**Kick-off: sorting-line training bench**

Technical colleges ask our dealers for a compact sorting line that students can pipe, wire, program and take apart. We will make a wheeled mechatronics training bench. It takes round workpieces one at a time from a stack, carries them to a belt and sorts them into metal, white and black. Plan on 150 a year.

- Workpieces are those of our present teaching sets: 40 mm across and 32 mm high. Handling is rated for 0.2 kg.
- A piece takes 5 to 20 s from stack to sorted, so that a class can follow it.
- The syllabus needs pneumatics, a speed-controlled AC motor, optical and inductive sensing, a PLC and an operator screen. Students repatch control signals without tools.
- Length is at most 1.35 m, and the bench rolls through a 900 mm doorway. The work surface is at most 750 mm from the floor. Two people push it up a ramp, so mass is at most 110 kg.
- Colleges tie up an overhead hose: give them a fixing point 1.3 to 1.7 m above the floor, good for 20 N sideways.
- The top takes 300 N at its middle. 200 N on any part that pulls or folds out must not tip the bench.
- Supplies are 230 V single-phase by a GB 1002 plug, 1.5 kW at most, and air at 0.5 MPa.
- A stop button is clear to hand whenever the bench can run. Stopping frees a trapped hand, and nothing restarts by itself.
- No finger reaches mains or motor voltage (IP2X), however students patch.

Works cost is at most 30,000 yuan, and dealers want spares from ordinary catalogues. We machine, weld, print plastics and work sheet metal and wood in house. Regular suppliers cast, mould, extrude, forge, coat, and assemble circuit boards.

# The design

## What the loads and limits ask

The moving loads are small. A 0.2 kg workpiece weighs 2 N, and with the lifting hand (about 0.2 kg) 4 N. People load the bench harder: 300 N on the top, 200 N on whatever pulls out. Wrong patching is a normal event here, so the wiring must survive it.

At 150 a year and 30,000 yuan, dedicated tooling and positioning drives are hard to pay for. I use stock profile, laser-cut sheet, small milled pieces and catalogue units.

## From stack to belt

The pick and drop points lie 389 mm apart.

| Option | At this size | Verdict |
|---|---|---|
| Small electric robot | Takes a large share of the cost aim and hides its sequence | Out |
| Straight gantry | Needs 389 mm of stroke, plus its carriage, above the work | Out |
| Pneumatic swing arm | 275 mm radius, 90° between two stops | Chosen |

Feeder deck and belt are both 181 mm above the top, so one lift height serves both ends. The arm sets a piece down 1.7 mm from the belt's middle line.

- **Swing.** A vane actuator gives 0.8 N m. Hand and piece, drawn in to 175 mm, have 0.4 × 0.175² = 0.012 kg m². I allow 0.025 for the whole arm. A 1 s swing then needs 0.025 × 6.3 = 0.16 N m.
- **Reach.** A twin-rod cylinder, 20 bore × 100 stroke, guides itself. It pulls back with 235 N.
- **Lift.** A 12 mm bore cylinder raises with 41 N against 4 N. Its hexagonal rod keeps the jaws aligned.
- **Grip.** Two jaws press with 25 N each. At friction 0.15 they hold 7.5 N against 2 N. The fingers open to 45 mm, so closing on a piece uses 5 of the 6 mm stroke.

The feeder's 80 mm cylinder pushes the lowest piece into a nest. The magazine's exit is 34 mm high, so only one 32 mm piece can leave.

## Sorting three kinds

One diverter at the belt's end would save two cylinders, but three ejectors show three separate sensing tasks. They stand 128 mm apart.

The inductive sensor reaches only about 2.6 mm on aluminium, so it sits 2 mm above a piece. Two fibre-optic heads handle white and black. The chutes slope 20°: tan 20° = 0.36 against about 0.15 for PTFE. A lip 15 mm above the belt catches a piece that no ejector took.

The belt runs on a folded bed between 25 mm rollers. The geared motor turns at 40 r/min, so the belt moves at π × 26 × 40/60 = 54 mm/s. Its 2.9 N m far exceeds the need, but it is an ordinary three-phase motor for an inverter lesson. At the belt that is 2.9/0.013 = 223 N, so the roller nips need guards or a torque limit.

## Where the controls and the stop button go

The four control modules need 818 × 346 mm. Laid along the front of an 800 mm deep top, they would end 65 mm from the conveyor's base, and the strip of field sockets alone is 114 mm deep. So they go in a drawer with 400 mm travel.

That hides the stop button when the drawer is shut. A magnetic switch in series with the button therefore lets the bench run only with the drawer right out. The button's head then stands 289 mm clear of the top.

Either contact drops two relays. These close the dump valve, which vents every cylinder, and remove the inverter's enable and the supply to the moving outputs. Reset only arms the start button. Start brings the air back slowly.

## A frame that rolls and does not tip

A welded steel frame would need a fixture and paint. Sawn 30 mm aluminium profile needs neither, and students can take it apart. The feeder and conveyor bases span 1,144 mm, which sets a 1,190 mm top.

Ten slotted planks form the top. With 300 N at the middle of an 850 mm span, one plank (I ≈ 12,600 mm⁴) sees 300 × 850/4 × 7.5/12,600 = 38 MPa. One plank has 24 mm cable holes, one of them near mid-span. They take 30 % of its width, which gives about 54 MPa.

For tipping, take the front castors turned inward, touching 300 mm before the middle. The bench without its drawer (about 71 kg) holds it down with 209 N m. The open drawer (about 19 kg, centred some 270 mm beyond the wheels) takes 50 N m. At the drawer's front, 475 mm beyond the wheels, 159/0.475 = 335 N would tip it.

A profile mast in a welded steel socket is to carry the eye for the hose.

## Making 150 a year

| Pieces | Material | Process |
|---|---|---|
| Legs, rails, posts, planks, mast | 6063-T6 | Sawn, drilled or tapped where needed, anodised |
| Panels, drawer, module bases, housings | DC01 | Laser-cut, folded, powder coated |
| Castor plates, bridge, stations, post feet | S235 | Laser-cut, folded where needed, coated or zinc plated |
| Mast socket | S235 | Sawn tube, welded to its foot |
| Control hoods, cradles | 5052-H32 | Laser-cut, folded |
| Decks | 6061-T6 | Laser-cut, drilled |
| Magazine, nest, carrier, fingers, bearing plates | 6061-T6 | Milled |
| Belt bed, chute floors | 304 | Laser-cut, folded |
| Rollers | 303 | Turned |
| Pusher, ejector tips | Acetal | Turned |

Folded pieces use a bend radius equal to their gauge. Slots and play take up folding error. Cylinders, valves, sensors, motor, PLC, inverter, screen, slides and castors are bought.

## Wires and hoses that move

- The arm's tubes and leads hang free between two clips, 250 mm long. The full swing range takes 235 mm.
- Drawer cables loop behind the drawer to follow its travel.
- Field wires end at a strip of 70 sockets. A plug-in trunk makes the standard connections; unplugged, it leaves them to students.
- Control signals use 2 mm sockets and motor phases 4 mm safety sockets. A sleeved 2 mm plug cannot enter a 4 mm one.
- The motor cable has no plug, so its earth is never parted.

## Building and servicing

Frame, planks and bay panels come first, then the drawer with its pre-wired modules. Feeder and conveyor are built on their own bases and set on the top. Arm, stands and wiring follow. For a belt change, the front rail slips off over the roller bearings with its stations still set.

## Check against the brief

| Target | Verdict |
|---|---|
| Length 1.35 m | Met: 1.19 m |
| 900 mm doorway | Met: 815 mm, brake pedals forward, drawer shut |
| Surface 750 mm | Met: 650 mm |
| Mass 110 kg | Estimated 90 kg; to be weighed |
| Fixing point 1.3 to 1.7 m, 20 N | Height met: slotted mast to 1.5 m; its hose eye isn't in the model yet; pull to be tested |
| 0.2 kg workpiece | Lift force suffices; grip holds 7.5 N against 2 N at rest, but the jolt at the swing's stops is still to be worked out; swing actuator to be tested |
| 5 to 20 s | About 6 s to the first chute, 11 s to the last; to be timed |
| Syllabus, tool-free patching | Met: cylinders, inverter-fed motor, optical and inductive sensors, PLC, screen; 2 mm patch leads |
| 300 N on the top | About 54 MPa at the weakest plank, at most 162 at the hole's edge, against 170 MPa yield; to be tested |
| 200 N without tipping | 335 N estimated; to be tested |
| 230 V, 1.5 kW; 0.5 MPa | Met: supplies 374 W at 85 % efficiency, PLC 35 W, inverter under 230 W, so under 0.65 kW; forces taken at 0.5 MPa |
| Stop and restart | Not yet met: button clear by 289 mm, but the circuit has a single channel; to be changed and tested |
| IP2X | Terminal mouths are 6 mm square; to be tested with the finger |
| 30,000 yuan | Not costed; served by stop-to-stop pneumatics, stock profile and no moulds; parts list to be priced before release |
| Catalogue spares | Bought units are ordinary types; order numbers to be listed |

Weak spots that remain:

- The swing actuator carries about 2 N m of tilt on its own bearings; if its catalogue allows less, the carrier needs a separate bearing. Its stop energy is high for its size. Even at 1 s a swing it may exceed the catalogue limit, so slower throttling or separate shock absorbers are to be tested.
- In use the open drawer makes the bench about 1.2 m deep.
- The stop circuit has a single channel: one welded contact could keep a hand trapped, or let the bench run with the stop button shut away. Before release it needs a risk assessment, the single dump valve included, and a second, monitored channel from the stop button and the drawer switch to all that they cut. The model still lacks this second channel.
- Venting frees a hand, but it also lets the lift sink and the gripper let go. The risk assessment must cover both, and the time to vent through the throttles.
- The metal sensor has only 0.6 mm of range in hand, of which its tolerances can take 0.5. It needs a type with full range on aluminium.

design.py (build123d, millimetres) builds the pieces and their assembly, and ends with product, the parts list, where each made piece names the folder of its shop programs. Its other words: bodies: what moves as one, the first standing still; joins: how the copies of a body hold; joints: a tree, each at 0 in the pose drawn; stops: copies that meet at the end of a range; couples: gears, screws, belts and cables; cables: drawn only; order: each copy with the way it comes from, and how far; show: about six seconds of the product at work; yearly: how many are made in a year; spec: the ratings, loads, sizes and flows of such a product; drives: what moves each axis; tools: tool points with their payload; unit: two parts of one bought reducer or screw. Part 1 of 6:

FILE: design.py
"""Opto-mechatronics training bench: stack feeder, four-axis pneumatic arm and sorting conveyor on a mobile frame."""

import math
from collections import defaultdict, namedtuple
from functools import cache
from itertools import pairwise

from build123d import *


UP, DOWN, RIGHT, LEFT, BACK, FRONT = (0, 0, 1), (0, 0, -1), (1, 0, 0), (-1, 0, 0), (0, 1, 0), (0, -1, 0)
SIDES = (-1, 1)


def at(x, y, z, way=UP, along=None):
    """A place whose z axis points along way, and whose x axis along along."""
    return Plane((x, y, z), x_dir=along or (RIGHT if abs(way[0]) < 0.9 else BACK), z_dir=way).location


# ---------------------------------------------------------------- sizes

# Metric coarse threads: pitch and clearance hole
PITCH = {2.5: 0.45, 3: 0.5, 4: 0.7, 5: 0.8, 6: 1, 10: 1.5}
CLEAR = {3: 3.4, 4: 4.5, 5: 5.5, 6: 6.6, 10: 11}
CSK_M5 = 11.2  # ISO 10642 head
WASHER_T, LOCK_WASHER_T, LUG_T = 1, 0.6, 0.8
HEAD_WASHER_D, LOCK_WASHER_D, CONTACT_WASHER_D = 9, 10, 16  # toothed: the small one lies in a counterbore, the wide one bridges the frame's slot
SPACER_D = 13  # under the module bases, at each screw
PEG_GRIP = 0.06  # a cap's ribs stand 0.4 over their hole as sold, and are drawn as it crushes them
G18, G18_PITCH = 9.73, 0.907  # pipe thread G1/8
TAPPING_PILOT = 2.3  # for ST2.9 in sheet
THIN, PANEL, BRACKET, HEAVY, BRIDGE_T = 1.2, 1.5, 2, 3, 4  # sheet gauges; each bend's inner radius is its gauge

# Slotted profiles for M5 hammer nuts: slot 6 in the 25 series and the planks, slot 8 in the 30 series
Series = namedtuple("Series", "cell mouth recess cavity shoulder floor core thread")
SERIES_25 = Series(cell=25, mouth=6.2, recess=8.4, cavity=13, shoulder=4.3, floor=8, core=4.2, thread=5)
SERIES_30 = Series(cell=30, mouth=8.2, recess=10.4, cavity=16.5, shoulder=4.8, floor=9, core=5, thread=6)
LIP, RECESS_DEPTH, CORE_THREAD, CAP_T = 2, 0.7, 18, 2.5
POST, BAR = SERIES_25.cell, SERIES_30.cell
Seat = namedtuple("Seat", "hole bore depth")  # cross hole for a cap screw, sunk to the slot's floor
SEAT_25, SEAT_30, PLANK_SEAT = Seat(5.5, 9, 8), Seat(6.6, 11, 9), Seat(5.5, 10, 10.5)

# Top
TOP, TOP_LENGTH, TOP_DEPTH = 650, 1190, 800
PLANK_W, PLANK_T, PLANK_CAP_T, SLOT_PITCH = 80, 15, 1.5, 20
PLANK_CAVITY, PLANK_SLOT_DEPTH, PLANK_PORT, PLANK_PORT_DEPTH, PLANK_WALL = 11, 6.5, 5, 4.2, 1.7
PLANK_L = TOP_LENGTH - 2 * PLANK_CAP_T
PLANK_Y = [(PLANK_W - TOP_DEPTH) / 2 + k * PLANK_W for k in range(TOP_DEPTH // PLANK_W)]
EDGE_PLANK_SCREW_X = 390

# Frame
LEG_X, LEG_Y, LEG_FOOT = 440, 360, 105
FRAME_TOP = TOP - PLANK_T
INNER_X, INNER_Y = LEG_X - BAR / 2, LEG_Y - BAR / 2
LOW_RAIL_Z, SLIDE_Z, TOP_RAIL_Z = LEG_FOOT + BAR / 2, 535, FRAME_TOP - BAR / 2
BAY_FLOOR = LEG_FOOT + BAR
CUBE_WALL, COVER_T, COVER_H = 5, 4, 38
PANEL_FLANGE, PANEL_SLOT, SIDE_SCREW_Y, BACK_SCREW_X = 29, 34, 270, 300
PANEL_PLAY, PANEL_LIP, LIP_SLOT = 1, 22, 2  # a folded panel is this much smaller than its opening, and its lip is slotted to suit
CASTOR_PLATE_T, CASTOR_PLATE_REACH, CASTOR_INSET, CASTOR_SCREW_AT = 5, 95, 35, (30, 80)
WHEEL_D, WHEEL_W, CASTOR_TRAIL = 75, 24, 25
CASTOR_H = LEG_FOOT - CASTOR_PLATE_T
CASTOR_TURN = (-30, 3, 180, 180)

# Drawer; its own origin is on the front's face, level with the underside of the box
DRAWER_Z, DRAWER_TRAVEL, DRAWER_DEPTH, DRAWER_H, DRAWER_LIP = 445, 400, 530, 125, 45
FRONT_W, FRONT_H, FRONT_DEPTH, FRONT_DROP = 846, 156, 18, 8
PULL_X, PULL_Z, PULL_W, PULL_H, PULL_RIM = 197, 83, 88, 31, 3
SLIDE_L, SLIDE_H, SLIDE_T, SLIDE_WEB = 500, 45, 12.7, 1.5
SLIDE_SCREW_AT, RUNNER_SCREW_AT = (40, 440), (100, 400)
DRAWER_W = 2 * (INNER_X - SLIDE_T)
GLAND_D, GLAND_Z, EARTH_STUD_AT, MAINS_CLIP_AT = 16, 43, (-255, 490), (-243, 293)
GLAND_X = {"mains": -303, "bond": -140, "motor": -105, "dump": -25, "trunk": 10}
DRAWER_SWITCH_D, DRAWER_SWITCH_L, DRAWER_SWITCH_Z, DRAWER_SWITCH_OUT = 12, 30, 56, 6  # in the stop circuit; it meets its magnet when the drawer is right out
MAGNET_L, MAGNET_H, MAGNET_T, MAGNET_DROP = 30, 20, 4, 3  # under the front screw of the right side panel's lip
PLUG_AT, PLUG_GRIP, MAINS_D, TRUNK_D = (-407, -141, 269), 25, 7, 10

# Modules in the drawer: each is a hood that carries all its parts, is wired upside down on the workbench, and is closed by the drawer's floor
HOOD_T, MODULE_L, MODULE_H, MODULE_FOOT, MODULE_Y, MODULE_GAP = BRACKET, 310, 70, 18, 198, 4
MODULE_W = (262, 122, 236, 186)  # power, inverter, PLC, buttons
MODULE_X = [(sum(MODULE_W[:k]) - sum(MODULE_W[k + 1:])) / 2 + (k - 1.5) * MODULE_GAP for k in range(len(MODULE_W))]
MODULE_STUD_AT, MODULE_SCREW_X = ((45, 128), (-48, 114), (-20, 122), (-72, 105)), (0, 17, 0, 17)
ENTRY_Z, TRUNK_ENTRY_Z, WINDOW_PLAY = -48, -40, 0.5
VENT_W, VENT_L, VENT_PITCH, VENTS, INLET_VENT_Z, OUTLET_VENT_Z = 2.5, 80, 5.5, 3, -44, -15
BAR_PITCH, BAR_W, BAR_H, BAR_Z, LONG_BAR, SHORT_BAR = 7, 9, 12, -38, 12, 6  # earth and neutral bars, with their numbers of ways
SOCKET_PITCH = 19.6
OUTLET, OUTLET_AT = 45, [(70, 28), (98, 92)]
BREAKER_AT, BREAKER_W, BREAKER_L, BREAKER_SHOULDER, BREAKER_NOSE = (62, -79), 36, 80, 48, 44
FUSE_D, FUSE_AT = 12, [(108, -125 + 27 * k) for k in range(3)]
EARTH_SOCKET_AT, SUPPLY_SOCKET_AT = (108, -40), [(112, -14 + SOCKET_PITCH * k) for k in range(4)]
SUPPLY_X, SUPPLY_Y, SUPPLY_SCREW_X = -46, (-99, 0, 99), 60
POWER_ENTRY_X, POWER_BAR_Y = (-20, 60, 105), (80, -20)  # 24 V link, mains lead, bonding wires; earth bar, neutral bar
INVERTER_AT, INVERTER_W, INVERTER_L, INVERTER_H, INVERTER_FLANGE = (0, 40), 68, 128, 112, 4
INVERTER_SOCKET_AT = [((k - 1.5) * SOCKET_PITCH, y) for y in (-70, -105) for k in range(4)]
PHASE_SOCKET_AT = [((k - 1.5) * SOCKET_PITCH, 120) for k in range(4)]  # the inverter's U, V, W and earth
MOTOR_SOCKET_AT = [(x, y + 20) for x, y in PHASE_SOCKET_AT[:3]]  # the motor cable's U, V, W
INVERTER_ENTRY_X, INVERTER_BAR_Y = (-38, 0, 34), 116  # enable link, mains lead, motor cable
PLC_AT, PLC_L, PLC_W, PLC_SHOULDER, PLC_NOSE = (0, 62), 182, 90, 55, 52
PLC_ENTRY_X, PLC_BAR_X = (-90, 40, 95), -35  # mains lead, trunk, link
INPUTS, OUTPUTS = ([f"{letter}{k:o}" for k in range(24)] for letter in "XY")
PLC_POINTS = [*INPUTS, *OUTPUTS, *["24 V"] * 3, *["0 V"] * 3, "RS-485 A", "RS-485 B"]
RUN_INPUT = INPUTS[-1]  # wired to the start relay, so it has no socket
PLC_SOCKETS = [(point, ((k % 8 - 3.5) * SOCKET_PITCH, -10 - 21 * (k // 8))) for k, point in enumerate(PLC_POINTS) if point != RUN_INPUT]
BUTTON_D, BUTTON_PITCH, STOP_ROW_Y = 16, 30, -128
LAMP_AT = [((k - 2.5) * BUTTON_PITCH, -45) for k in range(6)]
BUTTON_AT = [((k - 2.5) * BUTTON_PITCH, -82) for k in range(6)]
SELECTOR_AT, BUZZER_AT, STOP_AT = [(-65, STOP_ROW_Y), (-30, STOP_ROW_Y)], (5, STOP_ROW_Y), (60, STOP_ROW_Y)
BUTTON_SOCKET_AT = [((k - 3.5) * SOCKET_PITCH, y) for y, count in ((-5, 8), (20, 7)) for k in range(count)]
BUTTON_ENTRY_X = [(k - 2) * 34 for k in range(5)]  # links to the power module, the PLC, the dump valve, the inverter and the drawer switch
BOARD_L, BOARD_W, BOARD_T, BOARD_Y, STANDOFF_H = 90, 92, 1.6, 80, 10
BOARD_HOLES = [(i * (BOARD_L / 2 - 4.5), j * (BOARD_W / 2 - 4.5)) for i in SIDES for j in SIDES]
BOARD_TERMINAL_X = [(pair - 2) * 13 + i * 2.54 for pair in range(5) for i in SIDES]
LINK_TERMINALS = ("VIN", "GND", "+24V", "RUN", "VALVES", "GND", "RUN", "GND", "ENABLE_A", "ENABLE_B")  # supply, two pairs for the PLC, dump valve, inverter
BUTTON_TERMINALS = {0: "+24V", 1: "SAFE", 2: "ARMED", 3: "COIL", 8: "PRIMED", 9: "PULL"}  # at the opposite edge: stop button and drawer switch, reset button, start button

# Top-hat rail TH 35-7.5 to IEC 60715, slotted 25 x 5.2; breaker and PLC clip on it by a groove in their backs
DIN_W, DIN_H, DIN_CROWN, DIN_T, DIN_SLOT_L, DIN_SLOT_W, DIN_PITCH = 35, 7.5, 27, 1, 25, 5.2, 36
DIN_GROOVE, DIN_CATCH, DIN_LATCH_T, DIN_LATCH_L = 5, 0.7, 1.5, 16
DIN_STAND, BREAKER_RAIL_L, PLC_RAIL_L = DIN_H - DIN_GROOVE, DIN_PITCH, 5 * DIN_PITCH

# Cradles that hold a device behind its hood's face: the span between the legs, width, depth under the face, the clinch nuts for the device or its rail
Cradle = namedtuple("Cradle", "span width depth screws")
CRADLE_FOOT, CRADLE_SCREW = 17, 10
BREAKER_CRADLE = Cradle(BREAKER_L + 24, BREAKER_W, DIN_STAND + BREAKER_SHOULDER + HOOD_T + WINDOW_PLAY, tuple((0, j * 9) for j in SIDES))
INVERTER_CRADLE = Cradle(INVERTER_W + 2 * HOOD_T, INVERTER_L, MODULE_H - 6, tuple((j * 26, j * 56) for j in SIDES))
PLC_CRADLE = Cradle(PLC_L + 2 * HOOD_T, 60, DIN_STAND + PLC_SHOULDER + HOOD_T + WINDOW_PLAY, tuple((i * 2 * DIN_PITCH, 0) for i in SIDES))

# Safety sockets: the plug's pin, the ring groove that takes its rigid sleeve, the panel hole, the collar, the length behind the panel, and the plug's in front of it
Socket = namedtuple("Socket", "pin groove depth hole across high tail plug")
MAINS_SOCKET = Socket(pin=4, groove=(6.2, 8.6), depth=16, hole=12, across=13.5, high=2, tail=22, plug=30)
SIGNAL_SOCKET = Socket(pin=2, groove=(3.6, 5.6), depth=11, hole=8, across=9.6, high=6.5, tail=15, plug=20)

# Keyed round connectors: the socket's mounting thread, the coupling thread, the plug's size, and the length behind the wall
Connector = namedtuple("Connector", "thread coupling across length tail")
M12_CONNECTOR, TRUNK_CONNECTOR = Connector(GLAND_D, 12, 15, 45, 16), Connector(30, 24, 32, 55, 20)
CONNECTOR_RIM, CONNECTOR_THREAD, COUPLING_THREAD = 5, 12, 8

PUCK_D, PUCK_H, PUCK_PITCH, RACK_AT, RACK_T = 40, 32, 55, (190, 491), 10

# Heights from here on are measured from the top's surface.
# Arm
SWING_X, SWING_Y, ARM_TURN, ARM_RADIUS = -177, 250, 241, 275
SWING_RANGE, REACH_STROKE, LIFT_STROKE, JAW_STROKE = (-70, 110), 100, 60, 3
SWING_SET = (0, 90)  # the adjuster's two stops as set: over the nest and over the belt
PORTAL_SPAN, PORTAL_H, BRIDGE_LEG, BRIDGE_SCREW_DROP, BRIDGE_D = 134, 363, 39, 22, 42
BRIDGE_TOP = PORTAL_H + 3
VANE_Z = BRIDGE_TOP - BRIDGE_T
VANE_D, VANE_H, VANE_PILOT, VANE_PCD, VANE_SHAFT, VANE_PORT_Z = 37, 32, 14, 28, 8, -24
VANE_PORT_TURN = (205, 255)
HUB_D, HUB_Z, CARRIER_T, HUB_SCREW_Z = 20, 368.5, 5, 374
HUB_TAIL, SLIT_W, CLAMP_X, CLAMP_BORE, CLAMP_SINK, KEY_W, KEY_REACH = 4, 1.5, -7.5, 7.5, 4, 2, 5  # slit clamp, and a 2 x 2 key to DIN 6885
CARRIER_SCREW_X, ARM_CLIP_Y, POST_CLIP_Z, WRAP_D = (16, 110), -6, 190, 16
TWIN_Z, TWIN_H, TWIN_T, TWIN_REAR, TWIN_FRONT = 416, 64, 25, -24, 136
TWIN_BORE, TWIN_ROD, TWIN_PITCH, TWIN_GAP, END_PLATE_T, END_SCREW_Z = 20, 10, 28, 8, 12, 23
TWIN_HOLE_X, TWIN_PORT_X, TWIN_GUIDE, TWIN_PISTON = (45, 110), (-5, 92), 38, 14
TWIN_SWITCH_X = [TWIN_FRONT - TWIN_GUIDE - TWIN_PISTON / 2 - back for back in (REACH_STROKE, 0)]  # over the pistons' magnets at each end of the stroke
CARRIER_TOP = TWIN_Z - TWIN_H / 2
END_PLATE_X = TWIN_FRONT + TWIN_GAP + REACH_STROKE + END_PLATE_T
ANGLE_T, ANGLE_W, ANGLE_FOOT, ANGLE_TOP, LIFT_Z = 5, 26, 6, 447, 380
ADAPTER_Z, ADAPTER_D, ADAPTER_T, ADAPTER_BOSS, ADAPTER_H, ADAPTER_SCREW_Y = 280, 30, 4, 12, 16, 11
GRIPPER_W, GRIPPER_L, GRIPPER_H, GUIDE_H, JAW_Y, JAW_SCREW_Z = 18, 30, 38, 6, 14, (-48.5, -55)
GRIPPER_PORTS = ((4.5, -9), (-4.5, -21))
FINGER_W, FINGER_TOP, FINGER_ROOT, FINGER_TIP, FINGER_T, FINGER_GAP, FINGER_SINK = 17, -44.5, -60, -80, 4, 45, 3

# Round cylinders to the usual miniature pattern: nose thread, rod thread, M5 ports
Round = namedtuple("Round", "bore stroke tube cover length nose nose_l rod tip tail")
PUSH_CYLINDER = Round(bore=10, stroke=80, tube=11.5, cover=12, length=120, nose=8, nose_l=8, rod=4, tip=10.5, tail=0)
LIFT_CYLINDER = Round(bore=12, stroke=LIFT_STROKE, tube=13.5, cover=16, length=108, nose=10, nose_l=13, rod=5, tip=24, tail=11)
NOSE_COVER, TAIL_COVER, ROD_THREAD, PORT_DEPTH = 12, 10, 12, 3.5

MODULE_POST_L = 137  # under the feeder's deck and under the belt, which come level on them

# Feeder; its own origin is under the nest, where the arm picks
PICK_X = SWING_X + ARM_RADIUS * math.cos(math.radians(ARM_TURN))
PICK_Y = SWING_Y + ARM_RADIUS * math.sin(math.radians(ARM_TURN))
FEEDER_BASE_X, FEEDER_BASE_W, FEEDER_BASE_H = (-256, 26), 336, 13
FEEDER_SCREW_X, FEEDER_SLOT_Y, FEEDER_HANDLE_X, FEEDER_HANDLE_Y, FEEDER_HANDLE = (-228, -16), 120, -128, 135, 100
HIGH_POST_X, LOW_POST_X, FEEDER_POST_Y, LOW_POST_L = (-110, 6), -242, 90, 84
DECK_T, DECK_W, HIGH_DECK_X, LOW_DECK_X = 6, 210, (-123, 23), (-255, -123)
HIGH_DECK_SCREW_X, LOW_DECK_SCREW_X = (-92, -12), (-224, -145)
HIGH_DECK, LOW_DECK = (FEEDER_BASE_H + length + POST + DECK_T for length in (MODULE_POST_L, LOW_POST_L))
MAGAZINE_X, MAGAZINE_L, MAGAZINE_W, MAGAZINE_FOOT_W, MAGAZINE_FOOT, MAGAZINE_H = -78, 60, 66, 70, 6, 59
RING_D, RING_H, MOUTH_D, STACK_D, EXIT_H = 58, 9, 50, 42, 34
MOUTH_DEPTH = 11  # a cone that leads a workpiece in from 5 aside
WINDOW_W, WINDOW_H, WINDOW_Z, WINDOW_R, STACK_SENSOR_Z = 16, 34, 30, 5, 20  # a socket on the sensor's nut clears the foot
MAGAZINE_SCREWS = [(i * 22, j * 27) for i in SIDES for j in SIDES]
NEST_X, NEST_W, NEST_H, NEST_R, NEST_SCREWS = (-14, 23), 68, 12, 20.3, [(-4, j * 27) for j in SIDES]
PICK_SENSOR_AT = (12, 64)
FEED_Z, FEED_SHOULDER_X, PUSHER_D, PUSHER_L = 25, -160.5, 12, 50
VALVE_X, VALVE_PITCH, VALVES, MANIFOLD_X, MANIFOLD_H, MANIFOLD_SCREW_X = -129, 13, 8, (-150, -24), 20, (-135, -32)

# Folded brackets with two gussets: gauge, width, height, the foot's reach, the gussets' outline
Gusseted = namedtuple("Gusseted", "t width height reach side")
POST_FOOT = Gusseted(HEAVY, 50, 48, 48, ((48, 0.3), (48, 4), (13, 48)))
FEED_BRACKET = Gusseted(BRACKET, 60, 94, 42, ((42, 0.3), (42, 11), (27, 11), (11, 94)))
MOTOR_BRACKET = Gusseted(BRACKET, 96, 190, 48, ((48, 0.3), (48, 11), (14, 190)))
FOOT_SCREW_Z, FOOT_SLOT = 23, (16, 32)
FEED_BRACKET_SCREWS, MOTOR_BRACKET_SCREWS = [(i * 15, -28) for i in SIDES], [(i * 28, -30) for i in SIDES]
POST_ANGLE_H, POST_ANGLE_L, ANGLE_SCREW_Z, ANGLE_SCREW_Y, GUSSET_L, GUSSET_SCREW = 47, 56, 23, 40, 45, 26

# Conveyor; its own origin is under the belt's middle line
CONVEYOR_Y, CONVEYOR_BASE_X, CONVEYOR_BASE_Y, CONVEYOR_BASE_H = 115, (-67, 578), (-104, 256), 18
CONVEYOR_SCREW_X, CONVEYOR_SCREW_Y, CONVEYOR_HANDLE_Y, CONVEYOR_HANDLE = (-44, 555), (-25, 215), 110, 128
CONVEYOR_LEG_X, RAIL_Y, RAIL_X = (83, 476), 60, (-9, 568)
RAIL_Z = CONVEYOR_BASE_H + MODULE_POST_L + POST / 2
RAIL_TOP, RAIL_OUT, RAIL_IN = RAIL_Z + POST / 2, RAIL_Y + POST / 2, RAIL_Y - POST / 2
ROLLER_X, ROLLER_D, ROLLER_L, ROLLER_NECK, JOURNAL_D, CROWN, CROWN_L = (15, 538), 25, 93, 10, 8, 0.2, 20
DRIVE_END, JOURNAL_FLAT, JOURNAL_FLAT_L = 100, 3.5, 12
BELT_W, BELT_T, TAKE_UP = 90, 1, 8
BEARING_D, BEARING_W, BEARING_GRIP, BEARING_FLOAT = 16, 5, 0.008, 0.3  # 688-2RS on an m5 journal; the float takes up the bed's width
RAIL_HOLE = BEARING_D + 1  # a rail slips off over the bearings
END_STOP_H, END_STOP_X = 15, ROLLER_X[1] + 10  # holds back a workpiece that no ejector took
PLATE_L, PLATE_T, PLATE_HOLE, PLATE_SCREW_X, JACK_Z = 50, 10, 12, 17, 8
BED_X, BED_FLANGE, BED_SCREW_X, CLINCH_HOLE = (31, 518), 21, (110, 449), 6.4
SILL_SCREW_X, SILL_SCREW_Y = (130, 429), 25
MOTOR_WEB_Y, MOTOR_FRAME, MOTOR_OFFSET, MOTOR_BOLT, MOTOR_PILOT, MOTOR_SHAFT, MOTOR_SHAFT_L = 131, 70, 15, 29, 26, 10, 32  # the 70 mm gearhead flange
MOTOR_LEAD_AT, BASE_CLIP_AT, TOP_CLIP_AT = (ROLLER_X[0], 235), [(190, 130), (440, 110)], (530, -50)  # the motor cable's grommet and clips
NOTCH_X, NOTCH_W, NOTCH_H = 549, 18, 9  # where it leaves the base
COUPLING_Y, COUPLING_D, COUPLING_L, COUPLING_SCREW = 87, 20, 28, 5
STATION_X, EJECTOR_Z, TIP_D, TIP_L = (151, 279, 407), 200, 16, 42
METAL_GAP = 2  # over a workpiece; the sensor reaches 2.6 on aluminium
STATION_SLOT, METAL_BRACKET_Z, FIBRE_BRACKET_Z, FIBRE_ARM_H, FIBRE_ARM_X = (141, 170), (110, 252), (127, 282), 30, -16
AMPLIFIER_Y, AMPLIFIER_Z, AMPLIFIER_SCREW = -36, 272, 14
DROP_X, DROP_PLATE_W, DROP_PLATE_Z, DROP_EYE_Z, DROP_SCREW_Z = 91, 18, (156, 230), 195, (205, 222)
CHUTE_SLOPE, CHUTE_L, CHUTE_W, CHUTE_BAR_X, CHUTE_OVERHANG, CHUTE_STOP = 20, 190, 98, 36.5, 28, 22
CHUTE_DROP, CHUTE_POST_Y, CHUTE_POST_L, CHUTE_SCREW_AT, CHUTE_LEG_SCREW_Z = 0.5, 200, 100, (20, 130), 88

# Fittings on the top
LAMP_X, LAMP_Y, LAMP_D, LAMP_FOOT, LAMP_BASE_Z, LAMP_BASE_H, LENS_H, LAMP_RING_H, LAMP_STUD = -106, 286, 40, 264, 293, 99, 41, 4.3, 10
MAST_X, MAST_Y, MAST_H = -372, 330, 847.5
MAST_FOOT_W, MAST_FOOT_L, MAST_SCREW_AT = 80, 100, [(i * 30, j * 2 * SLOT_PITCH) for i in SIDES for j in SIDES]
MAST_TUBE, MAST_TUBE_WALL, MAST_TUBE_R, MAST_TUBE_H, MAST_TUBE_SCREW_Z = 30, 2, 3, 90, (20, 75)
LAMP_SEAMS, LAMP_VENTS, LENS_RIBS = (17, 53), (24, 31, 38), 28
REGULATOR_X, REGULATOR_Y, REGULATOR_POST_L = -476, -311, 184
REGULATOR_OUT, REGULATOR_Z, REGULATOR_NECK, REGULATOR_SCREW_Z = 29, 177, 30, 161
SCREEN_X, SCREEN_Y, SCREEN_TURN, SCREEN_POST_L, SCREEN_Z = 458, -289, -20, 290, 250
HOUSING_W, HOUSING_H, HOUSING_DEPTH, SCREEN_CUT_W, SCREEN_CUT_H = 226, 153, 35, 178, 118
BEZEL_W, BEZEL_H, BEZEL_T, DISPLAY_W, DISPLAY_H = 198, 138, 5, 138, 76
SCREEN_SCREWS = [(i * 94, j * 50) for i in SIDES for j in SIDES]
COVER_SCREW_X, COVER_POST_SCREWS, COVER_GLAND_AT = 80, [(-POST / 2, -40), (POST / 2, 25)], (-45, -50)
STRIP_X, STRIP_Y, STRIP_L, STRIP_W, STRIP_H, STRIP_FLANGE = -35, -331, 740, 94, 30, 20
STRIP_SCREW_X, STRIP_SLOT_Y, SOCKET_ROWS, WAYS, BLOCK_WAYS, MOTOR_WAYS = (-291, 0, 291), -390, (-34, -13), 70, 10, 5
LINK_HOLE, LINK_Y, TERMINAL_Y, TERMINAL_W, TERMINAL_H = 4, 12, 32, 24, 15
WAY_PITCH = SOCKET_PITCH / 2
WAY_X = [(k - (WAYS - 1) / 2) * WAY_PITCH for k in range(WAYS)]
BLOCK_X = [(k - (WAYS / BLOCK_WAYS - 1) / 2) * BLOCK_WAYS * WAY_PITCH for k in range(WAYS // BLOCK_WAYS)]
BLOCK_SCREW_X = 3 * WAY_PITCH
DUCT_W, DUCT_H, DUCT_WALL, DUCT_PITCH, DUCT_SLOT, DUCT_NECK = 30, 32, 1.5, 11.5, 4.5, 2.5
DUCT_X, DUCT_Y, BRANCH_END = (-460, 448), -230, 205
DUCT_SCREW_X, BRANCH_SCREW_Y = (-380, 0, 380), (-150, 150)
AIR_CROSSING_X, STATION_ENTRY_X, TUBE_ENTRY_Y, WIRE_ENTRY_Y = -446, (150, 283, 415), -21, -92

# The motor cable and the trunk leave the socket strip through the top, under these ways
WELL_D, WELL_Y, WELL_WAYS, CLIP_Y, CLIP_T, CLIP_WALL = 24, -302, (3, 39), (-120, 40), 2, 1.3
WELL_X = [STRIP_X + WAY_X[way] for way in WELL_WAYS]
STRIP_STUD_X, STRIP_STUD_Z, STRIP_BAR_X, STRIP_BAR_Z, STRIP_INLET_X, STRIP_INLET_Z = -165, 15, -235, 11, 0, 16.5
TOP_EARTH_X, FRAME_EARTH_Y, FRONT_EARTH_AT, REAR_EARTH_X = -305, -320, (-391, -330), -500

# Sawn lengths: series, length, cells, tapped ends, the cross holes' seat and places
Cut = namedtuple("Cut", "series length cells taps seat screws", defaults=(1, (), None, ()))


def face_holes(series, way, *heights):
    """Places along one face of a profile."""
    return tuple(at(way[0] * series.cell / 2, way[1] * series.cell / 2, z, way) for z in heights)


LEG = Cut(SERIES_30, FRAME_TOP - BAR - LEG_FOOT, 1, (UP,), SEAT_30, face_holes(SERIES_30, FRONT, *(z - LEG_FOOT for z in (LOW_RAIL_Z, SLIDE_Z - BAR, SLIDE_Z))))
TOP_LONG_RAIL = Cut(SERIES_30, 2 * INNER_X, 1, (DOWN, UP), PLANK_SEAT, face_holes(SERIES_30, FRONT, *(INNER_X + i * EDGE_PLANK_SCREW_X for i in SIDES)))
TOP_SIDE_RAIL = Cut(SERIES_30, 2 * INNER_Y, 1, (DOWN, UP), PLANK_SEAT, face_holes(SERIES_30, BACK, *(INNER_Y + y for y in PLANK_Y[1:-1])))
LOW_LONG_RAIL = Cut(SERIES_30, 2 * INNER_X)
LOW_SIDE_RAIL = Cut(SERIES_30, 2 * INNER_Y, 1, (DOWN, UP))
SLIDE_RAIL = Cut(SERIES_30, 2 * INNER_Y, 2, (DOWN, UP))  # 30 x 60
MODULE_POST = Cut(SERIES_25, MODULE_POST_L, 1, (DOWN, UP))
INNER_POST = Cut(SERIES_25, MODULE_POST_L, 1, (DOWN, UP), SEAT_25, face_holes(SERIES_25, RIGHT, LOW_POST_L + POST / 2))
LOW_POST = Cut(SERIES_25, LOW_POST_L, 1, (DOWN, UP))
HIGH_RAIL = Cut(SERIES_25, HIGH_POST_X[1] - HIGH_POST_X[0] + POST, 1, (), SEAT_25, face_holes(SERIES_25, BACK, *(x - HIGH_POST_X[0] + POST / 2 for x in HIGH_POST_X)))
LOW_RAIL = Cut(SERIES_25, HIGH_POST_X[0] - LOW_POST_X, 1, (UP,), SEAT_25, face_holes(SERIES_25, BACK, POST / 2))
PORTAL_POST = Cut(SERIES_25, PORTAL_H)
MAST = Cut(SERIES_25, MAST_H - DECK_T)
REGULATOR_POST = Cut(SERIES_25, REGULATOR_POST_L, 2)
SCREEN_POST = Cut(SERIES_25, SCREEN_POST_L, 2)
LONG_SILL = Cut(SERIES_25, CONVEYOR_LEG_X[1] - CONVEYOR_LEG_X[0] - POST)
CROSS_SILL = Cut(SERIES_25, 2 * RAIL_IN)
CHUTE_POST = Cut(SERIES_25, CHUTE_POST_L, 1, (DOWN,))
CHUTE_BAR = Cut(SERIES_25, CHUTE_OVERHANG + CHUTE_L - 5)
FRONT_RAIL, REAR_RAIL = (
    Cut(SERIES_25, RAIL_X[1] - RAIL_X[0], 1, (UP,), SEAT_25,
        face_holes(SERIES_25, BACK, *(x - RAIL_X[0] for x in CONVEYOR_LEG_X)) + face_holes(SERIES_25, outer, *(x - RAIL_X[0] for x in BED_SCREW_X)))
    for outer in (LEFT, RIGHT))


# ---------------------------------------------------------------- features

STANDING, HANGING = (Align.CENTER, Align.CENTER, Align.MIN), (Align.CENTER, Align.CENTER, Align.MAX)
CUT = Mode.SUBTRACT


def block(x0, x1, y0, y1, z0, z1, mode=Mode.ADD):
    with Locations(((x0 + x1) / 2, (y0 + y1) / 2, (z0 + z1) / 2)):
        Box(abs(x1 - x0), abs(y1 - y0), abs(z1 - z0), mode=mode)


def boss(d, length, *places):
    """A cylinder standing on each place."""
    with Locations(*places):
        Cylinder(d / 2, length, align=STANDING)


def bore(d, depth, *places):
    """A flat-bottomed hole sunk from each place."""
    with Locations(*places):
        Cylinder(d / 2, depth, align=HANGING, mode=CUT)


def tapped(d, depth, *places):
    """A blind thread at each place, drilled three pitches deeper."""
    core, drilled = d - PITCH[d], depth + 3 * PITCH[d]
    bore(d, depth, *places)
    bore(core, drilled, *places)
    with Locations(*(place * Pos(0, 0, -drilled) for place in places)):
        Cone(0, core / 2, 0.3 * core, align=HANGING, mode=CUT)


def countersunk(depth, *places):
    """Holes for ISO 10642 M5 screws."""
    bore(CLEAR[5], depth, *places)
    with Locations(*places):
        Cone(0, CSK_M5 / 2, CSK_M5 / 2, align=HANGING, mode=CUT)


def slot(width, travel, depth, *places):
    """A round-ended slot along each place's x axis."""
    with BuildSketch(*(Plane(place) for place in places)) as outline:
        SlotCenterToCenter(travel, width)
    extrude(outline.sketch, amount=-depth, mode=CUT)


def pad(length, width, radius, height, *places, mode=Mode.ADD):
    """A rectangle with round corners, extruded from each place."""
    with BuildSketch(*(Plane(place) for place in places)) as outline:
        RectangleRounded(length, width, radius)
    extrude(outline.sketch, amount=height, mode=mode)


def hexagon(flats, height, place, mode=Mode.ADD):
    with BuildSketch(Plane(place)) as outline:
        RegularPolygon(flats / 2, 6, major_radius=False)
    extrude(outline.sketch, amount=height, mode=mode)


def prism(plane, corners, height, mode=Mode.ADD):
    with BuildSketch(plane) as outline:
        Polygon(*corners, align=None)
    extrude(outline.sketch, amount=height, dir=plane.z_dir, mode=mode)


def turned(*corners, mode=Mode.ADD):
    """A body of revolution about z from (radius, z) corners."""
    with BuildSketch(Plane.XZ) as outline:
        Polygon(*corners, align=None)
    revolve(outline.sketch, Axis.Z, mode=mode)


def sector(corners, start, end, mode=Mode.ADD):
    """Part of a body of revolution about z, between two angles."""
    with BuildSketch(Plane.XZ.rotated((0, 0, start))) as outline:
        Polygon(*corners, align=None)
    revolve(outline.sketch, Axis.Z, end - start, mode=mode)


def bend(start, end, one, other, t):
    """A square bend along the outer corner from start to end, between legs that leave it along one and other."""
    inward, run = Vector(one) + Vector(other), Vector(end) - Vector(start)
    with BuildSketch(Plane(Vector(start) + inward * 2 * t, x_dir=-inward, z_dir=run)) as quarter:
        Circle(2 * t)
        Circle(t, mode=CUT)
        Polygon((0, 0), (3 * t, -3 * t), (3 * t, 3 * t), align=None, mode=Mode.INTERSECT)
    extrude(quarter.sketch, amount=run.length)


def folded(plane, path, t, length):
    """Sheet whose middle follows path in the plane, extruded along the plane's normal."""
    points = [Vector(*p) for p in path]
    ways = [(b - a).normalized() for a, b in pairwise(points)]
    right, left, rounds = [], [], []
    for point, u, v in zip(points, [ways[0], *ways], [*ways, ways[-1]]):
        aside, turn = Vector(0, 0, 1).cross(u + v) * (t / 2 / (1 + u.dot(v))), u.cross(v).Z
        right.append(point - aside)
        left.append(point + aside)
        if abs(turn) > 1e-6:
            rounds += [(left[-1], t if turn > 0 else 2 * t), (right[-1], 2 * t if turn > 0 else t)]
    with BuildSketch(plane) as section:
        Polygon(*right, *left[::-1], align=None)
        for corner, radius in rounds:
            fillet(section.vertices().sort_by_distance(corner)[0], radius)
    extrude(section.sketch, amount=length, dir=plane.z_dir)


def tray(x0, x1, y0, y1, t, front, back, left, right):
    """A sheet on z = 0 with four walls of these heights folded up; they close each corner to a narrow gap."""
    flat, gap = 2 * t, t + 0.2
    block(x0 + flat, x1 - flat, y0 + flat, y1 - flat, 0, t)
    for y, inward, height in ((y0, 1, front), (y1, -1, back)):
        bend((x0 + flat, y, 0), (x1 - flat, y, 0), (0, inward, 0), UP, t)
        block(x0 + gap, x1 - gap, y, y + inward * t, flat, height)
    for x, inward, height in ((x0, 1, left), (x1, -1, right)):
        bend((x, y0 + flat, 0), (x, y1 - flat, 0), (inward, 0, 0), UP, t)
        block(x, x + inward * t, y0 + gap, y1 - gap, flat, height)


def gusseted(size):
    """An upright with its back on y = 0, and a foot and two gussets folded toward -y."""
    t, half = size.t, size.width / 2
    block(2 * t - half, half - 2 * t, -t, 0, 2 * t, size.height)
    bend((2 * t - half, 0, 0), (half - 2 * t, 0, 0), FRONT, UP, t)
    block(t + 0.2 - half, half - t - 0.2, -size.reach, -2 * t, 0, t)
    for i in SIDES:
        bend((i * half, 0, 2 * t), (i * half, 0, size.height), FRONT, (-i, 0, 0), t)
        prism(Plane.YZ.offset(i * (half - t / 2) - t / 2), [(-2 * t, size.side[0][1]), *((-y, z) for y, z in size.side), (-2 * t, size.height)], t)


def on_top(z, points):
    return [at(x, y, z) for x, y in points]


def from_below(z, points):
    return [at(x, y, z, DOWN) for x, y in points]


# ---------------------------------------------------------------- profiles

def cell_centres(series, cells):
    return [(k - (cells - 1) / 2) * series.cell for k in range(cells)]


def mirrored(half):
    """A closed outline from its half on the +x side."""
    return [*half, *((-x, y) for x, y in reversed(half))]


@cache
def profile_section(series, cells):
    s, half = series, series.cell / 2
    groove = mirrored([(s.cavity / 2 - (s.floor - s.shoulder), half - s.floor), (s.cavity / 2, half - s.shoulder), (s.cavity / 2, half - LIP), (s.mouth / 2, half - LIP),
                       (s.mouth / 2, half - RECESS_DEPTH), (s.recess / 2, half - RECESS_DEPTH), (s.recess / 2, half + 1)])
    centres = cell_centres(s, cells)
    with BuildSketch() as section:
        RectangleRounded(cells * s.cell, s.cell, 1.5)
        with Locations(*(Pos(x, 0) * Rot(0, 0, a) for x in centres for a in (0, 180)), Pos(centres[0], 0) * Rot(0, 0, 90), Pos(centres[-1], 0) * Rot(0, 0, -90)):
            Polygon(*groove, align=None, mode=CUT)
        with Locations(*((x, 0) for x in centres)):
            Circle(s.core / 2, mode=CUT)
        if cells == 2:
            neck = half - s.cavity / 2 - LIP
            Polygon(*mirrored([(neck, LIP - half), (neck, s.shoulder + 1 - half), (s.floor, s.floor + 2 - half), (s.floor, half - s.floor - 2), (neck, half - s.shoulder - 1), (neck, half - LIP)]), align=None, mode=CUT)
    return section.sketch


def core_threads(cut):
    """The places of a length's tapped cores."""
    return [at(x, 0, cut.length if way == UP else 0, way) for way in cut.taps for x in cell_centres(cut.series, cut.cells)]


def sawn(cut):
    """A length of profile along z, with its tapped cores and cross holes."""
    extrude(profile_section(cut.series, cut.cells), amount=cut.length)
    if cut.taps:
        bore(cut.series.thread, CORE_THREAD, *core_threads(cut))
    if cut.screws:
        bore(cut.seat.hole, cut.series.cell, *cut.screws)
        bore(cut.seat.bore, cut.seat.depth, *cut.screws)


@cache
def make_profile(cut):
    with BuildPart() as part:
        sawn(cut)
    return part.part


PLANK_PORTS = [(k * SLOT_PITCH, -PLANK_PORT_DEPTH) for k in (-1, 0, 1)]


@cache
def plank_section():
    """Four slots on top (y = 0), one underneath, a groove in each edge."""
    mouth, half = SERIES_25.mouth / 2, PLANK_CAVITY / 2
    groove = mirrored([(half, -PLANK_SLOT_DEPTH), (half, -LIP), (mouth, -LIP), (mouth, 1)])
    with BuildSketch() as section:
        with Locations((0, -PLANK_T / 2)):
            RectangleRounded(PLANK_W, PLANK_T, 0.8)
            with GridLocations(PLANK_W, 0, 2, 1):
                Rectangle(5, 5, mode=CUT)
        with Locations(*(Pos((k - 1.5) * SLOT_PITCH, 0) for k in range(4)), Pos(0, -PLANK_T) * Rot(0, 0, 180)):
            Polygon(*groove, align=None, mode=CUT)
        with Locations(*PLANK_PORTS):
            Circle(PLANK_PORT / 2, mode=CUT)
        with Locations(*((i * x, -(PLANK_T + PLANK_SLOT_DEPTH) / 2) for i in SIDES for x in (13.9, 29))):  # chambers
            RectangleRounded(13.4, PLANK_T - PLANK_SLOT_DEPTH - 2 * PLANK_WALL, 0.8, mode=CUT)
    return section.sketch


@cache
def make_plank():
    with BuildPart() as part:
        extrude(plank_section(), amount=PLANK_L)
    return part.part


WELLS = [at(WELL_Y - PLANK_Y[1], 0, PLANK_L / 2 + x, BACK) for x in WELL_X]


@cache
def make_cable_plank():
    """Lies under the socket strip, whose two cables pass through it."""
    with BuildPart() as part:
        extrude(plank_section(), amount=PLANK_L)
        bore(WELL_D, PLANK_T, *WELLS)
    return part.part


ROLLER_WAYS = [at(-POST / 2, 0, x - RAIL_X[0], LEFT, UP) for x in ROLLER_X]


@cache
def make_conveyor_rail(cut):
    """The head roller passes through a hole, the tail roller through a slot, each with its bearing on."""
    with BuildPart() as part:
        sawn(cut)
        bore(RAIL_HOLE, POST, ROLLER_WAYS[0])
        slot(RAIL_HOLE, TAKE_UP, POST, ROLLER_WAYS[1])
    return part.part


# ---------------------------------------------------------------- frame and drawer

CASTOR_PLATE_SCREWS = [at(x, 0, -CASTOR_PLATE_T, DOWN, RIGHT) for x in CASTOR_SCREW_AT] + [at(0, y, -CASTOR_PLATE_T, DOWN, BACK) for y in CASTOR_SCREW_AT]


@cache
def make_castor_plate():
    """Ties a corner's two low rails together under the leg, and takes the castor's stem."""
    edge, reach = BAR / 2 - 3, CASTOR_PLATE_REACH
    with BuildPart() as part:
        with BuildSketch() as outline:
            Polygon((-edge, -edge), (reach, -edge), (reach, 20), (20, reach), (-edge, reach), align=None)
            fillet(outline.vertices(), 4)
            with Locations((CASTOR_INSET, CASTOR_INSET)):
                Circle(CLEAR[10] / 2, mode=CUT)
        extrude(amount=-CASTOR_PLATE_T)
        bore(CLEAR[5], CASTOR_PLATE_T, *CASTOR_PLATE_SCREWS)
    return part.part


def lip_screws(height, screw_x):
    """On a panel's lip, over the slot in the upper rail's inner face."""
    return [at(i * screw_x, BAR / 2 + THIN, height + PANEL_PLAY + BAR / 2, BACK) for i in SIDES]


def channel_panel(length, height, screw_x):
    """A wall with its flanges turned toward +y. The lower is slotted over its rail's middle at y = 0; the upper stays clear of its rail, and ends in a lip that lies on that rail's inner face."""
    t, wall, lip = THIN, THIN / 2 + 1 - BAR / 2, (BAR + THIN) / 2
    tip = wall - t / 2 + PANEL_FLANGE
    folded(Plane.YZ.offset(-length / 2), [(tip, t / 2), (wall, t / 2), (wall, height - t / 2), (lip, height - t / 2), (lip, height + PANEL_LIP)], t, length)
    slot(CLEAR[5], PANEL_SLOT, t, *(at(i * screw_x, 0, t) for i in SIDES))
    slot(CLEAR[5], LIP_SLOT, t, *(place * Rot(0, 0, 90) for place in lip_screws(height, screw_x)))


FLOOR_TOP = BAY_FLOOR + THIN
SIDE_PANEL_H, BACK_PANEL_H = SLIDE_Z - 1.5 * BAR - FLOOR_TOP - PANEL_PLAY, FRAME_TOP - BAR - BAY_FLOOR - PANEL_PLAY


@cache
def make_side_panel():
    with BuildPart() as part:
        channel_panel(2 * (INNER_Y - PANEL_PLAY), SIDE_PANEL_H, SIDE_SCREW_Y)
    return part.part


@cache
def make_back_panel():
    with BuildPart() as part:
        channel_panel(2 * (INNER_X - PANEL_PLAY), BACK_PANEL_H, BACK_SCREW_X)
    return part.part


@cache
def make_floor_panel():
    """Its face lies on z = 0. Two walls hang between the long rails; its ends lie on the side rails, under the side panels and their screws."""
    t, x, y, end = THIN, INNER_X - PANEL_PLAY, INNER_Y - PANEL_PLAY / 2, LEG_X + BAR / 2 - PANEL_PLAY
    with BuildPart() as part:
        block(-x, x, 2 * t - y, y - 2 * t, 0, t)
        block(-end, end, 4 * t - y, y - 4 * t, 0, t)
        for j in SIDES:
            bend((-x, j * y, 0), (x, j * y, 0), (0, -j, 0), UP, t)
            block(-x, x, j * y, j * (y - t), 2 * t, BAR - 3)
        slot(CLEAR[6], PANEL_SLOT, t, *(at(i * LEG_X, j * SIDE_SCREW_Y, t, UP, BACK) for i in SIDES for j in SIDES))
    return part.part


RUNNER_SCREWS = [at(i * (DRAWER_W / 2 - THIN), BAR + y, SLIDE_Z - DRAWER_Z, (-i, 0, 0)) for i in SIDES for y in RUNNER_SCREW_AT]
MODULE_SCREW_Y = (MODULE_L + MODULE_FOOT) / 2 + 2
MODULE_SCREW_AT = [(x + aside, MODULE_Y + j * MODULE_SCREW_Y) for x, aside in zip(MODULE_X, MODULE_SCREW_X) for j in SIDES]
DRAWER_GLANDS = [at(x, DRAWER_DEPTH, GLAND_Z, BACK) for x in GLAND_X.values()]
DRAWER_SWITCH = at(DRAWER_W / 2, LEG_Y + BAR / 2 + DRAWER_TRAVEL - SIDE_SCREW_Y, DRAWER_SWITCH_Z, RIGHT)


@cache
def make_drawer_box():
    with BuildPart() as part:
        tray(-DRAWER_W / 2, DRAWER_W / 2, THIN, DRAWER_DEPTH, THIN, DRAWER_LIP, *[DRAWER_H] * 3)
        bore(CLEAR[4], THIN, *RUNNER_SCREWS)
        bore(CLEAR[5], THIN, at(*EARTH_STUD_AT, THIN))
        bore(CLINCH_HOLE, THIN, *on_top(THIN, [*MODULE_SCREW_AT, MAINS_CLIP_AT]))
        bore(GLAND_D + 0.4, THIN, *DRAWER_GLANDS)
        bore(DRAWER_SWITCH_D + 0.4, THIN, DRAWER_SWITCH)
    return part.part


PULL_AT = [(i * PULL_X, PULL_Z) for i in SIDES]


@cache
def make_drawer_front():
    """Its face lies on z = 0."""
    with BuildPart() as part:
        tray(-FRONT_W / 2, FRONT_W / 2, -FRONT_DROP, FRONT_H - FRONT_DROP, THIN, *[FRONT_DEPTH] * 4)
        pad(PULL_W - 2 * PULL_RIM + 0.4, PULL_H - 2 * PULL_RIM + 0.4, 1, THIN, *on_top(0, PULL_AT), mode=CUT)
    return part.part


def hood(k):
    """Module k's face on z = 0, its four walls folded down, a foot at each end, and the hole for its earth stud."""
    t, x, y, low = HOOD_T, MODULE_W[k] / 2, MODULE_L / 2, -MODULE_H
    flat, gap = 2 * t, t + 0.2
    block(flat - x, x - flat, flat - y, y - flat, -t, 0)
    for i in SIDES:
        bend((i * x, flat - y, 0), (i * x, y - flat, 0), (-i, 0, 0), DOWN, t)
        block(i * x, i * (x - t), gap - y, y - gap, -flat, low)
        bend((flat - x, i * y, 0), (x - flat, i * y, 0), (0, -i, 0), DOWN, t)
        block(gap - x, x - gap, i * y, i * (y - t), -flat, low + flat)
        bend((gap - x, i * (y - t), low), (x - gap, i * (y - t), low), (0, i, 0), UP, t)
        block(gap - x, x - gap, i * (y + t), i * (y + MODULE_FOOT), low, low + t)
    bore(CLEAR[5], t, at(*MODULE_STUD_AT[k], 0), *(at(MODULE_SCREW_X[k], j * MODULE_SCREW_Y, low + t) for j in SIDES))

def vents(x):
    """Slots too narrow for a plug, low in the front wall and high in the rear."""
    slot(VENT_W, VENT_L, HOOD_T, *(at(x, way[1] * MODULE_L / 2, z - k * VENT_PITCH, way) for way, z in ((FRONT, INLET_VENT_Z), (BACK, OUTLET_VENT_Z)) for k in range(VENTS)))


def window(length, width, radius, place):
    pad(length + 2 * WINDOW_PLAY, width + 2 * WINDOW_PLAY, radius, -HOOD_T, place, mode=CUT)


def entry(x, z=ENTRY_Z):
    """A place on a hood's rear wall."""
    return at(x, MODULE_L / 2, z, BACK)


def bar_ways(ways):
    return [(k - (ways - 1) / 2) * BAR_PITCH for k in range(ways)]


def bar_screws(ways, bar, t):
    """The two screws that hold a terminal bar on a wall t thick."""
    return [bar * at(i * (ways + 1) * BAR_PITCH / 2, 0, -t, DOWN) for i in SIDES]


def cradle_feet(size):
    return [(i * (size.span / 2 + HOOD_T + CRADLE_SCREW), 0) for i in SIDES]


def cradle_screws(size, seat):
    return [seat * place for place in on_top(0, cradle_feet(size))]


BREAKER_SEAT, INVERTER_SEAT, PLC_SEAT = at(*BREAKER_AT, 0, UP, BACK), at(*INVERTER_AT, 0), at(*PLC_AT, 0)
SUPPLY_SCREW_AT = [(SUPPLY_X + i * SUPPLY_SCREW_X, y) for y in SUPPLY_Y for i in SIDES]
POWER_LINK, POWER_GLAND, POWER_GROMMET = map(entry, POWER_ENTRY_X)
INVERTER_LINK, INVERTER_GLAND, MOTOR_GLAND = map(entry, INVERTER_ENTRY_X)
PLC_GLAND, TRUNK_ENTRY, PLC_LINK = map(entry, PLC_ENTRY_X, (ENTRY_Z, TRUNK_ENTRY_Z, ENTRY_Z))
BUTTON_LINKS = [entry(x) for x in BUTTON_ENTRY_X]
EARTH_BAR, NEUTRAL_BAR, INVERTER_BAR = (at(MODULE_W[k] / 2 - HOOD_T, y, BAR_Z, LEFT, FRONT) for k, y in zip((0, 0, 1), (*POWER_BAR_Y, INVERTER_BAR_Y)))
PLC_BAR = at(PLC_BAR_X, MODULE_L / 2 - HOOD_T, BAR_Z, FRONT)
CONTROLS_AT = [*LAMP_AT, *BUTTON_AT, *SELECTOR_AT, BUZZER_AT, STOP_AT]
STANDOFF_AT = [(x, BOARD_Y + y) for x, y in BOARD_HOLES]


@cache
def make_power_panel():
    with BuildPart() as part:
        hood(0)
        vents(SUPPLY_X)
        window(BREAKER_NOSE, BREAKER_W, 0.5, BREAKER_SEAT)
        pad(OUTLET + 0.4, OUTLET + 0.4, 1, -HOOD_T, *on_top(0, OUTLET_AT), mode=CUT)
        bore(CLEAR[5], HOOD_T, *cradle_screws(BREAKER_CRADLE, BREAKER_SEAT))
        bore(CLEAR[4], HOOD_T, *on_top(0, SUPPLY_SCREW_AT), *bar_screws(LONG_BAR, EARTH_BAR, HOOD_T), *bar_screws(SHORT_BAR, NEUTRAL_BAR, HOOD_T))
        bore(FUSE_D + 0.3, HOOD_T, *on_top(0, FUSE_AT))
        bore(MAINS_SOCKET.hole, HOOD_T, at(*EARTH_SOCKET_AT, 0))
        bore(SIGNAL_SOCKET.hole, HOOD_T, *on_top(0, SUPPLY_SOCKET_AT))
        bore(GLAND_D + 0.4, HOOD_T, POWER_LINK, POWER_GLAND)
        bore(GLAND_D, HOOD_T, POWER_GROMMET)
    return part.part


@cache
def make_inverter_panel():
    with BuildPart() as part:
        hood(1)
        vents(0)
        window(INVERTER_W, INVERTER_L, 3.5, INVERTER_SEAT)
        bore(CLEAR[5], HOOD_T, *cradle_screws(INVERTER_CRADLE, INVERTER_SEAT))
        bore(CLEAR[4], HOOD_T, *bar_screws(SHORT_BAR, INVERTER_BAR, HOOD_T))
        bore(MAINS_SOCKET.hole, HOOD_T, *on_top(0, PHASE_SOCKET_AT + MOTOR_SOCKET_AT))
        bore(SIGNAL_SOCKET.hole, HOOD_T, *on_top(0, INVERTER_SOCKET_AT))
        bore(GLAND_D + 0.4, HOOD_T, INVERTER_LINK, INVERTER_GLAND, MOTOR_GLAND)
    return part.part


@cache
def make_plc_panel():
    with BuildPart() as part:
        hood(2)
        window(PLC_L, PLC_NOSE, 0.5, PLC_SEAT)
        bore(CLEAR[5], HOOD_T, *cradle_screws(PLC_CRADLE, PLC_SEAT))
        bore(CLEAR[4], HOOD_T, *bar_screws(SHORT_BAR, PLC_BAR, HOOD_T))
        bore(SIGNAL_SOCKET.hole, HOOD_T, *on_top(0, [spot for _, spot in PLC_SOCKETS]))
        bore(GLAND_D + 0.4, HOOD_T, PLC_GLAND, PLC_LINK)
        bore(TRUNK_CONNECTOR.thread + 0.4, HOOD_T, TRUNK_ENTRY)
    return part.part


@cache
def make_button_panel():
    with BuildPart() as part:
        hood(3)
        bore(BUTTON_D + 0.3, HOOD_T, *on_top(0, CONTROLS_AT))
        bore(SIGNAL_SOCKET.hole, HOOD_T, *on_top(0, BUTTON_SOCKET_AT))
        bore(4.2, HOOD_T, *on_top(0, STANDOFF_AT))
        bore(GLAND_D + 0.4, HOOD_T, *BUTTON_LINKS)
    return part.part


@cache
def make_cradle(size):
    """Hangs under a hood's face (z = 0), so that only its device's front shows and the terminals lie inside."""
    t = HOOD_T
    leg, tip, top, floor = (size.span + t) / 2, size.span / 2 + t + CRADLE_FOOT, -1.5 * t, -size.depth - t / 2
    with BuildPart() as part:
        folded(Plane.XZ.offset(-size.width / 2), [(-tip, top), (-leg, top), (-leg, floor), (leg, floor), (leg, top), (tip, top)], t, size.width)
        bore(CLINCH_HOLE, t, *on_top(-t, cradle_feet(size)), *on_top(-size.depth, size.screws))
    return part.part


@cache
def make_stop_board():
    """Carries the two relays that the emergency stop drops: the reset button draws in the first, and only then can the start button draw in the second."""
    with BuildPart() as part:
        with BuildSketch():
            Rectangle(BOARD_L, BOARD_W)
            with Locations(*BOARD_HOLES):
                Circle(1.6, mode=CUT)
        extrude(amount=BOARD_T)
    return part.part


PUCK_AT = [((k - 2.5) * PUCK_PITCH, 0) for k in range(6)]


@cache
def make_puck_rack():
    with BuildPart() as part:
        with BuildSketch():
            RectangleRounded(6 * PUCK_PITCH + 10, PUCK_PITCH + 10, 8)
            with Locations(*PUCK_AT):
                Circle(PUCK_D / 2 + 0.5, mode=CUT)
        extrude(amount=RACK_T)
    return part.part


PUCK_OUTLINE = [(PUCK_D / 2 - 1, PUCK_H), (PUCK_D / 2, PUCK_H - 1), (PUCK_D / 2, 1), (PUCK_D / 2 - 1, 0)]


@cache
def make_puck():
    with BuildPart() as part:
        turned((0, PUCK_H), *PUCK_OUTLINE, (0, 0))
    return part.part


# ---------------------------------------------------------------- feeder

def overturned(points):
    """Where points of a module lie on its base tray, which is folded face down."""
    return [(x, -y) for x, y in points]


FEEDER_POST_AT = [(x, j * FEEDER_POST_Y) for x in (LOW_POST_X, *HIGH_POST_X) for j in SIDES]
FEEDER_HANDLE_AT = [(FEEDER_HANDLE_X + i * FEEDER_HANDLE / 2, j * FEEDER_HANDLE_Y) for i in SIDES for j in SIDES]
FEEDER_SCREW_AT = [(x, j * FEEDER_SLOT_Y) for x in FEEDER_SCREW_X for j in SIDES]
MANIFOLD_SCREW_AT = [(x, 0) for x in MANIFOLD_SCREW_X]
BASE_SLOT = 16


@cache
def make_feeder_base():
    with BuildPart() as part:
        tray(*FEEDER_BASE_X, -FEEDER_BASE_W / 2, FEEDER_BASE_W / 2, BRACKET, *[FEEDER_BASE_H] * 4)
        bore(CLEAR[5], BRACKET, *on_top(BRACKET, FEEDER_POST_AT))
        bore(CLEAR[4], BRACKET, *on_top(BRACKET, FEEDER_HANDLE_AT + MANIFOLD_SCREW_AT))
        slot(CLEAR[5], BASE_SLOT, BRACKET, *(at(x, y, BRACKET, UP, BACK) for x, y in FEEDER_SCREW_AT))
    return part.part


HIGH_DECK_SCREW_AT = [(x, j * FEEDER_POST_Y) for x in HIGH_DECK_SCREW_X for j in SIDES]
LOW_DECK_SCREW_AT = [(x, j * FEEDER_POST_Y) for x in LOW_DECK_SCREW_X for j in SIDES]
MAGAZINE_SCREW_AT = [(MAGAZINE_X + x, y) for x, y in MAGAZINE_SCREWS]
PICK_SENSOR_SCREW_AT = [(PICK_SENSOR_AT[0], PICK_SENSOR_AT[1] + j * 4) for j in SIDES]
FEED_WEB_X = FEED_SHOULDER_X + BRACKET
FEED_BRACKET_SCREW_AT = [(FEED_WEB_X + y, -x) for x, y in FEED_BRACKET_SCREWS]


def deck(span):
    pad(span[1] - span[0], DECK_W, 1.5, -DECK_T, at(sum(span) / 2, 0, 0))


@cache
def make_high_deck():
    with BuildPart() as part:
        deck(HIGH_DECK_X)
        countersunk(DECK_T, *on_top(0, HIGH_DECK_SCREW_AT))
        bore(CLEAR[4], DECK_T, *on_top(0, MAGAZINE_SCREW_AT + NEST_SCREWS))
        bore(CLEAR[3], DECK_T, *on_top(0, PICK_SENSOR_SCREW_AT))
    return part.part


@cache
def make_low_deck():
    with BuildPart() as part:
        deck(LOW_DECK_X)
        countersunk(DECK_T, *on_top(0, LOW_DECK_SCREW_AT))
        bore(5, DECK_T, *on_top(0, FEED_BRACKET_SCREW_AT))
    return part.part


PUSHER_WAY, MAGAZINE_THREAD = at(-MAGAZINE_L / 2, 0, FEED_Z, LEFT), 10
STACK_SENSOR_SEAT = at(0, MAGAZINE_W / 2, STACK_SENSOR_Z, BACK)


@cache
def make_magazine():
    with BuildPart() as part:
        Box(MAGAZINE_L, MAGAZINE_FOOT_W, MAGAZINE_FOOT, align=STANDING)
        Box(MAGAZINE_L, MAGAZINE_W, MAGAZINE_H, align=STANDING)
        boss(RING_D, RING_H, at(0, 0, MAGAZINE_H))
        with Locations((0, 0, MAGAZINE_H + RING_H)):
            Cone(STACK_D / 2, MOUTH_D / 2, MOUTH_DEPTH, align=HANGING, mode=CUT)
        bore(STACK_D, MAGAZINE_H + RING_H, at(0, 0, MAGAZINE_H + RING_H))
        block(0, MAGAZINE_L / 2, -STACK_D / 2, STACK_D / 2, 0, EXIT_H, CUT)
        pad(WINDOW_W, WINDOW_H, WINDOW_R, MAGAZINE_W / 2, at(0, 0, WINDOW_Z, FRONT), mode=CUT)
        bore(PUSHER_D + 1, MAGAZINE_L / 2, PUSHER_WAY)
        bore(12, MAGAZINE_W / 2, STACK_SENSOR_SEAT)  # M12 x 1 for the stack sensor
        tapped(4, MAGAZINE_THREAD, *from_below(0, MAGAZINE_SCREWS))
    return part.part


@cache
def make_nest():
    """Stops the workpiece and centres it under the gripper."""
    with BuildPart() as part:
        with BuildSketch() as outline:
            with Locations((sum(NEST_X) / 2, 0)):
                Rectangle(NEST_X[1] - NEST_X[0], NEST_W)
            fillet(outline.vertices().group_by(Axis.X)[-1], 25)
            with Locations((-NEST_R, 0)):
                SlotCenterToCenter(2 * NEST_R, 2 * NEST_R, mode=CUT)
            chamfer(outline.vertices().group_by(Axis.X)[0], 1.5)
        extrude(amount=NEST_H)
        bore(4, NEST_H, *on_top(NEST_H, NEST_SCREWS))
    return part.part
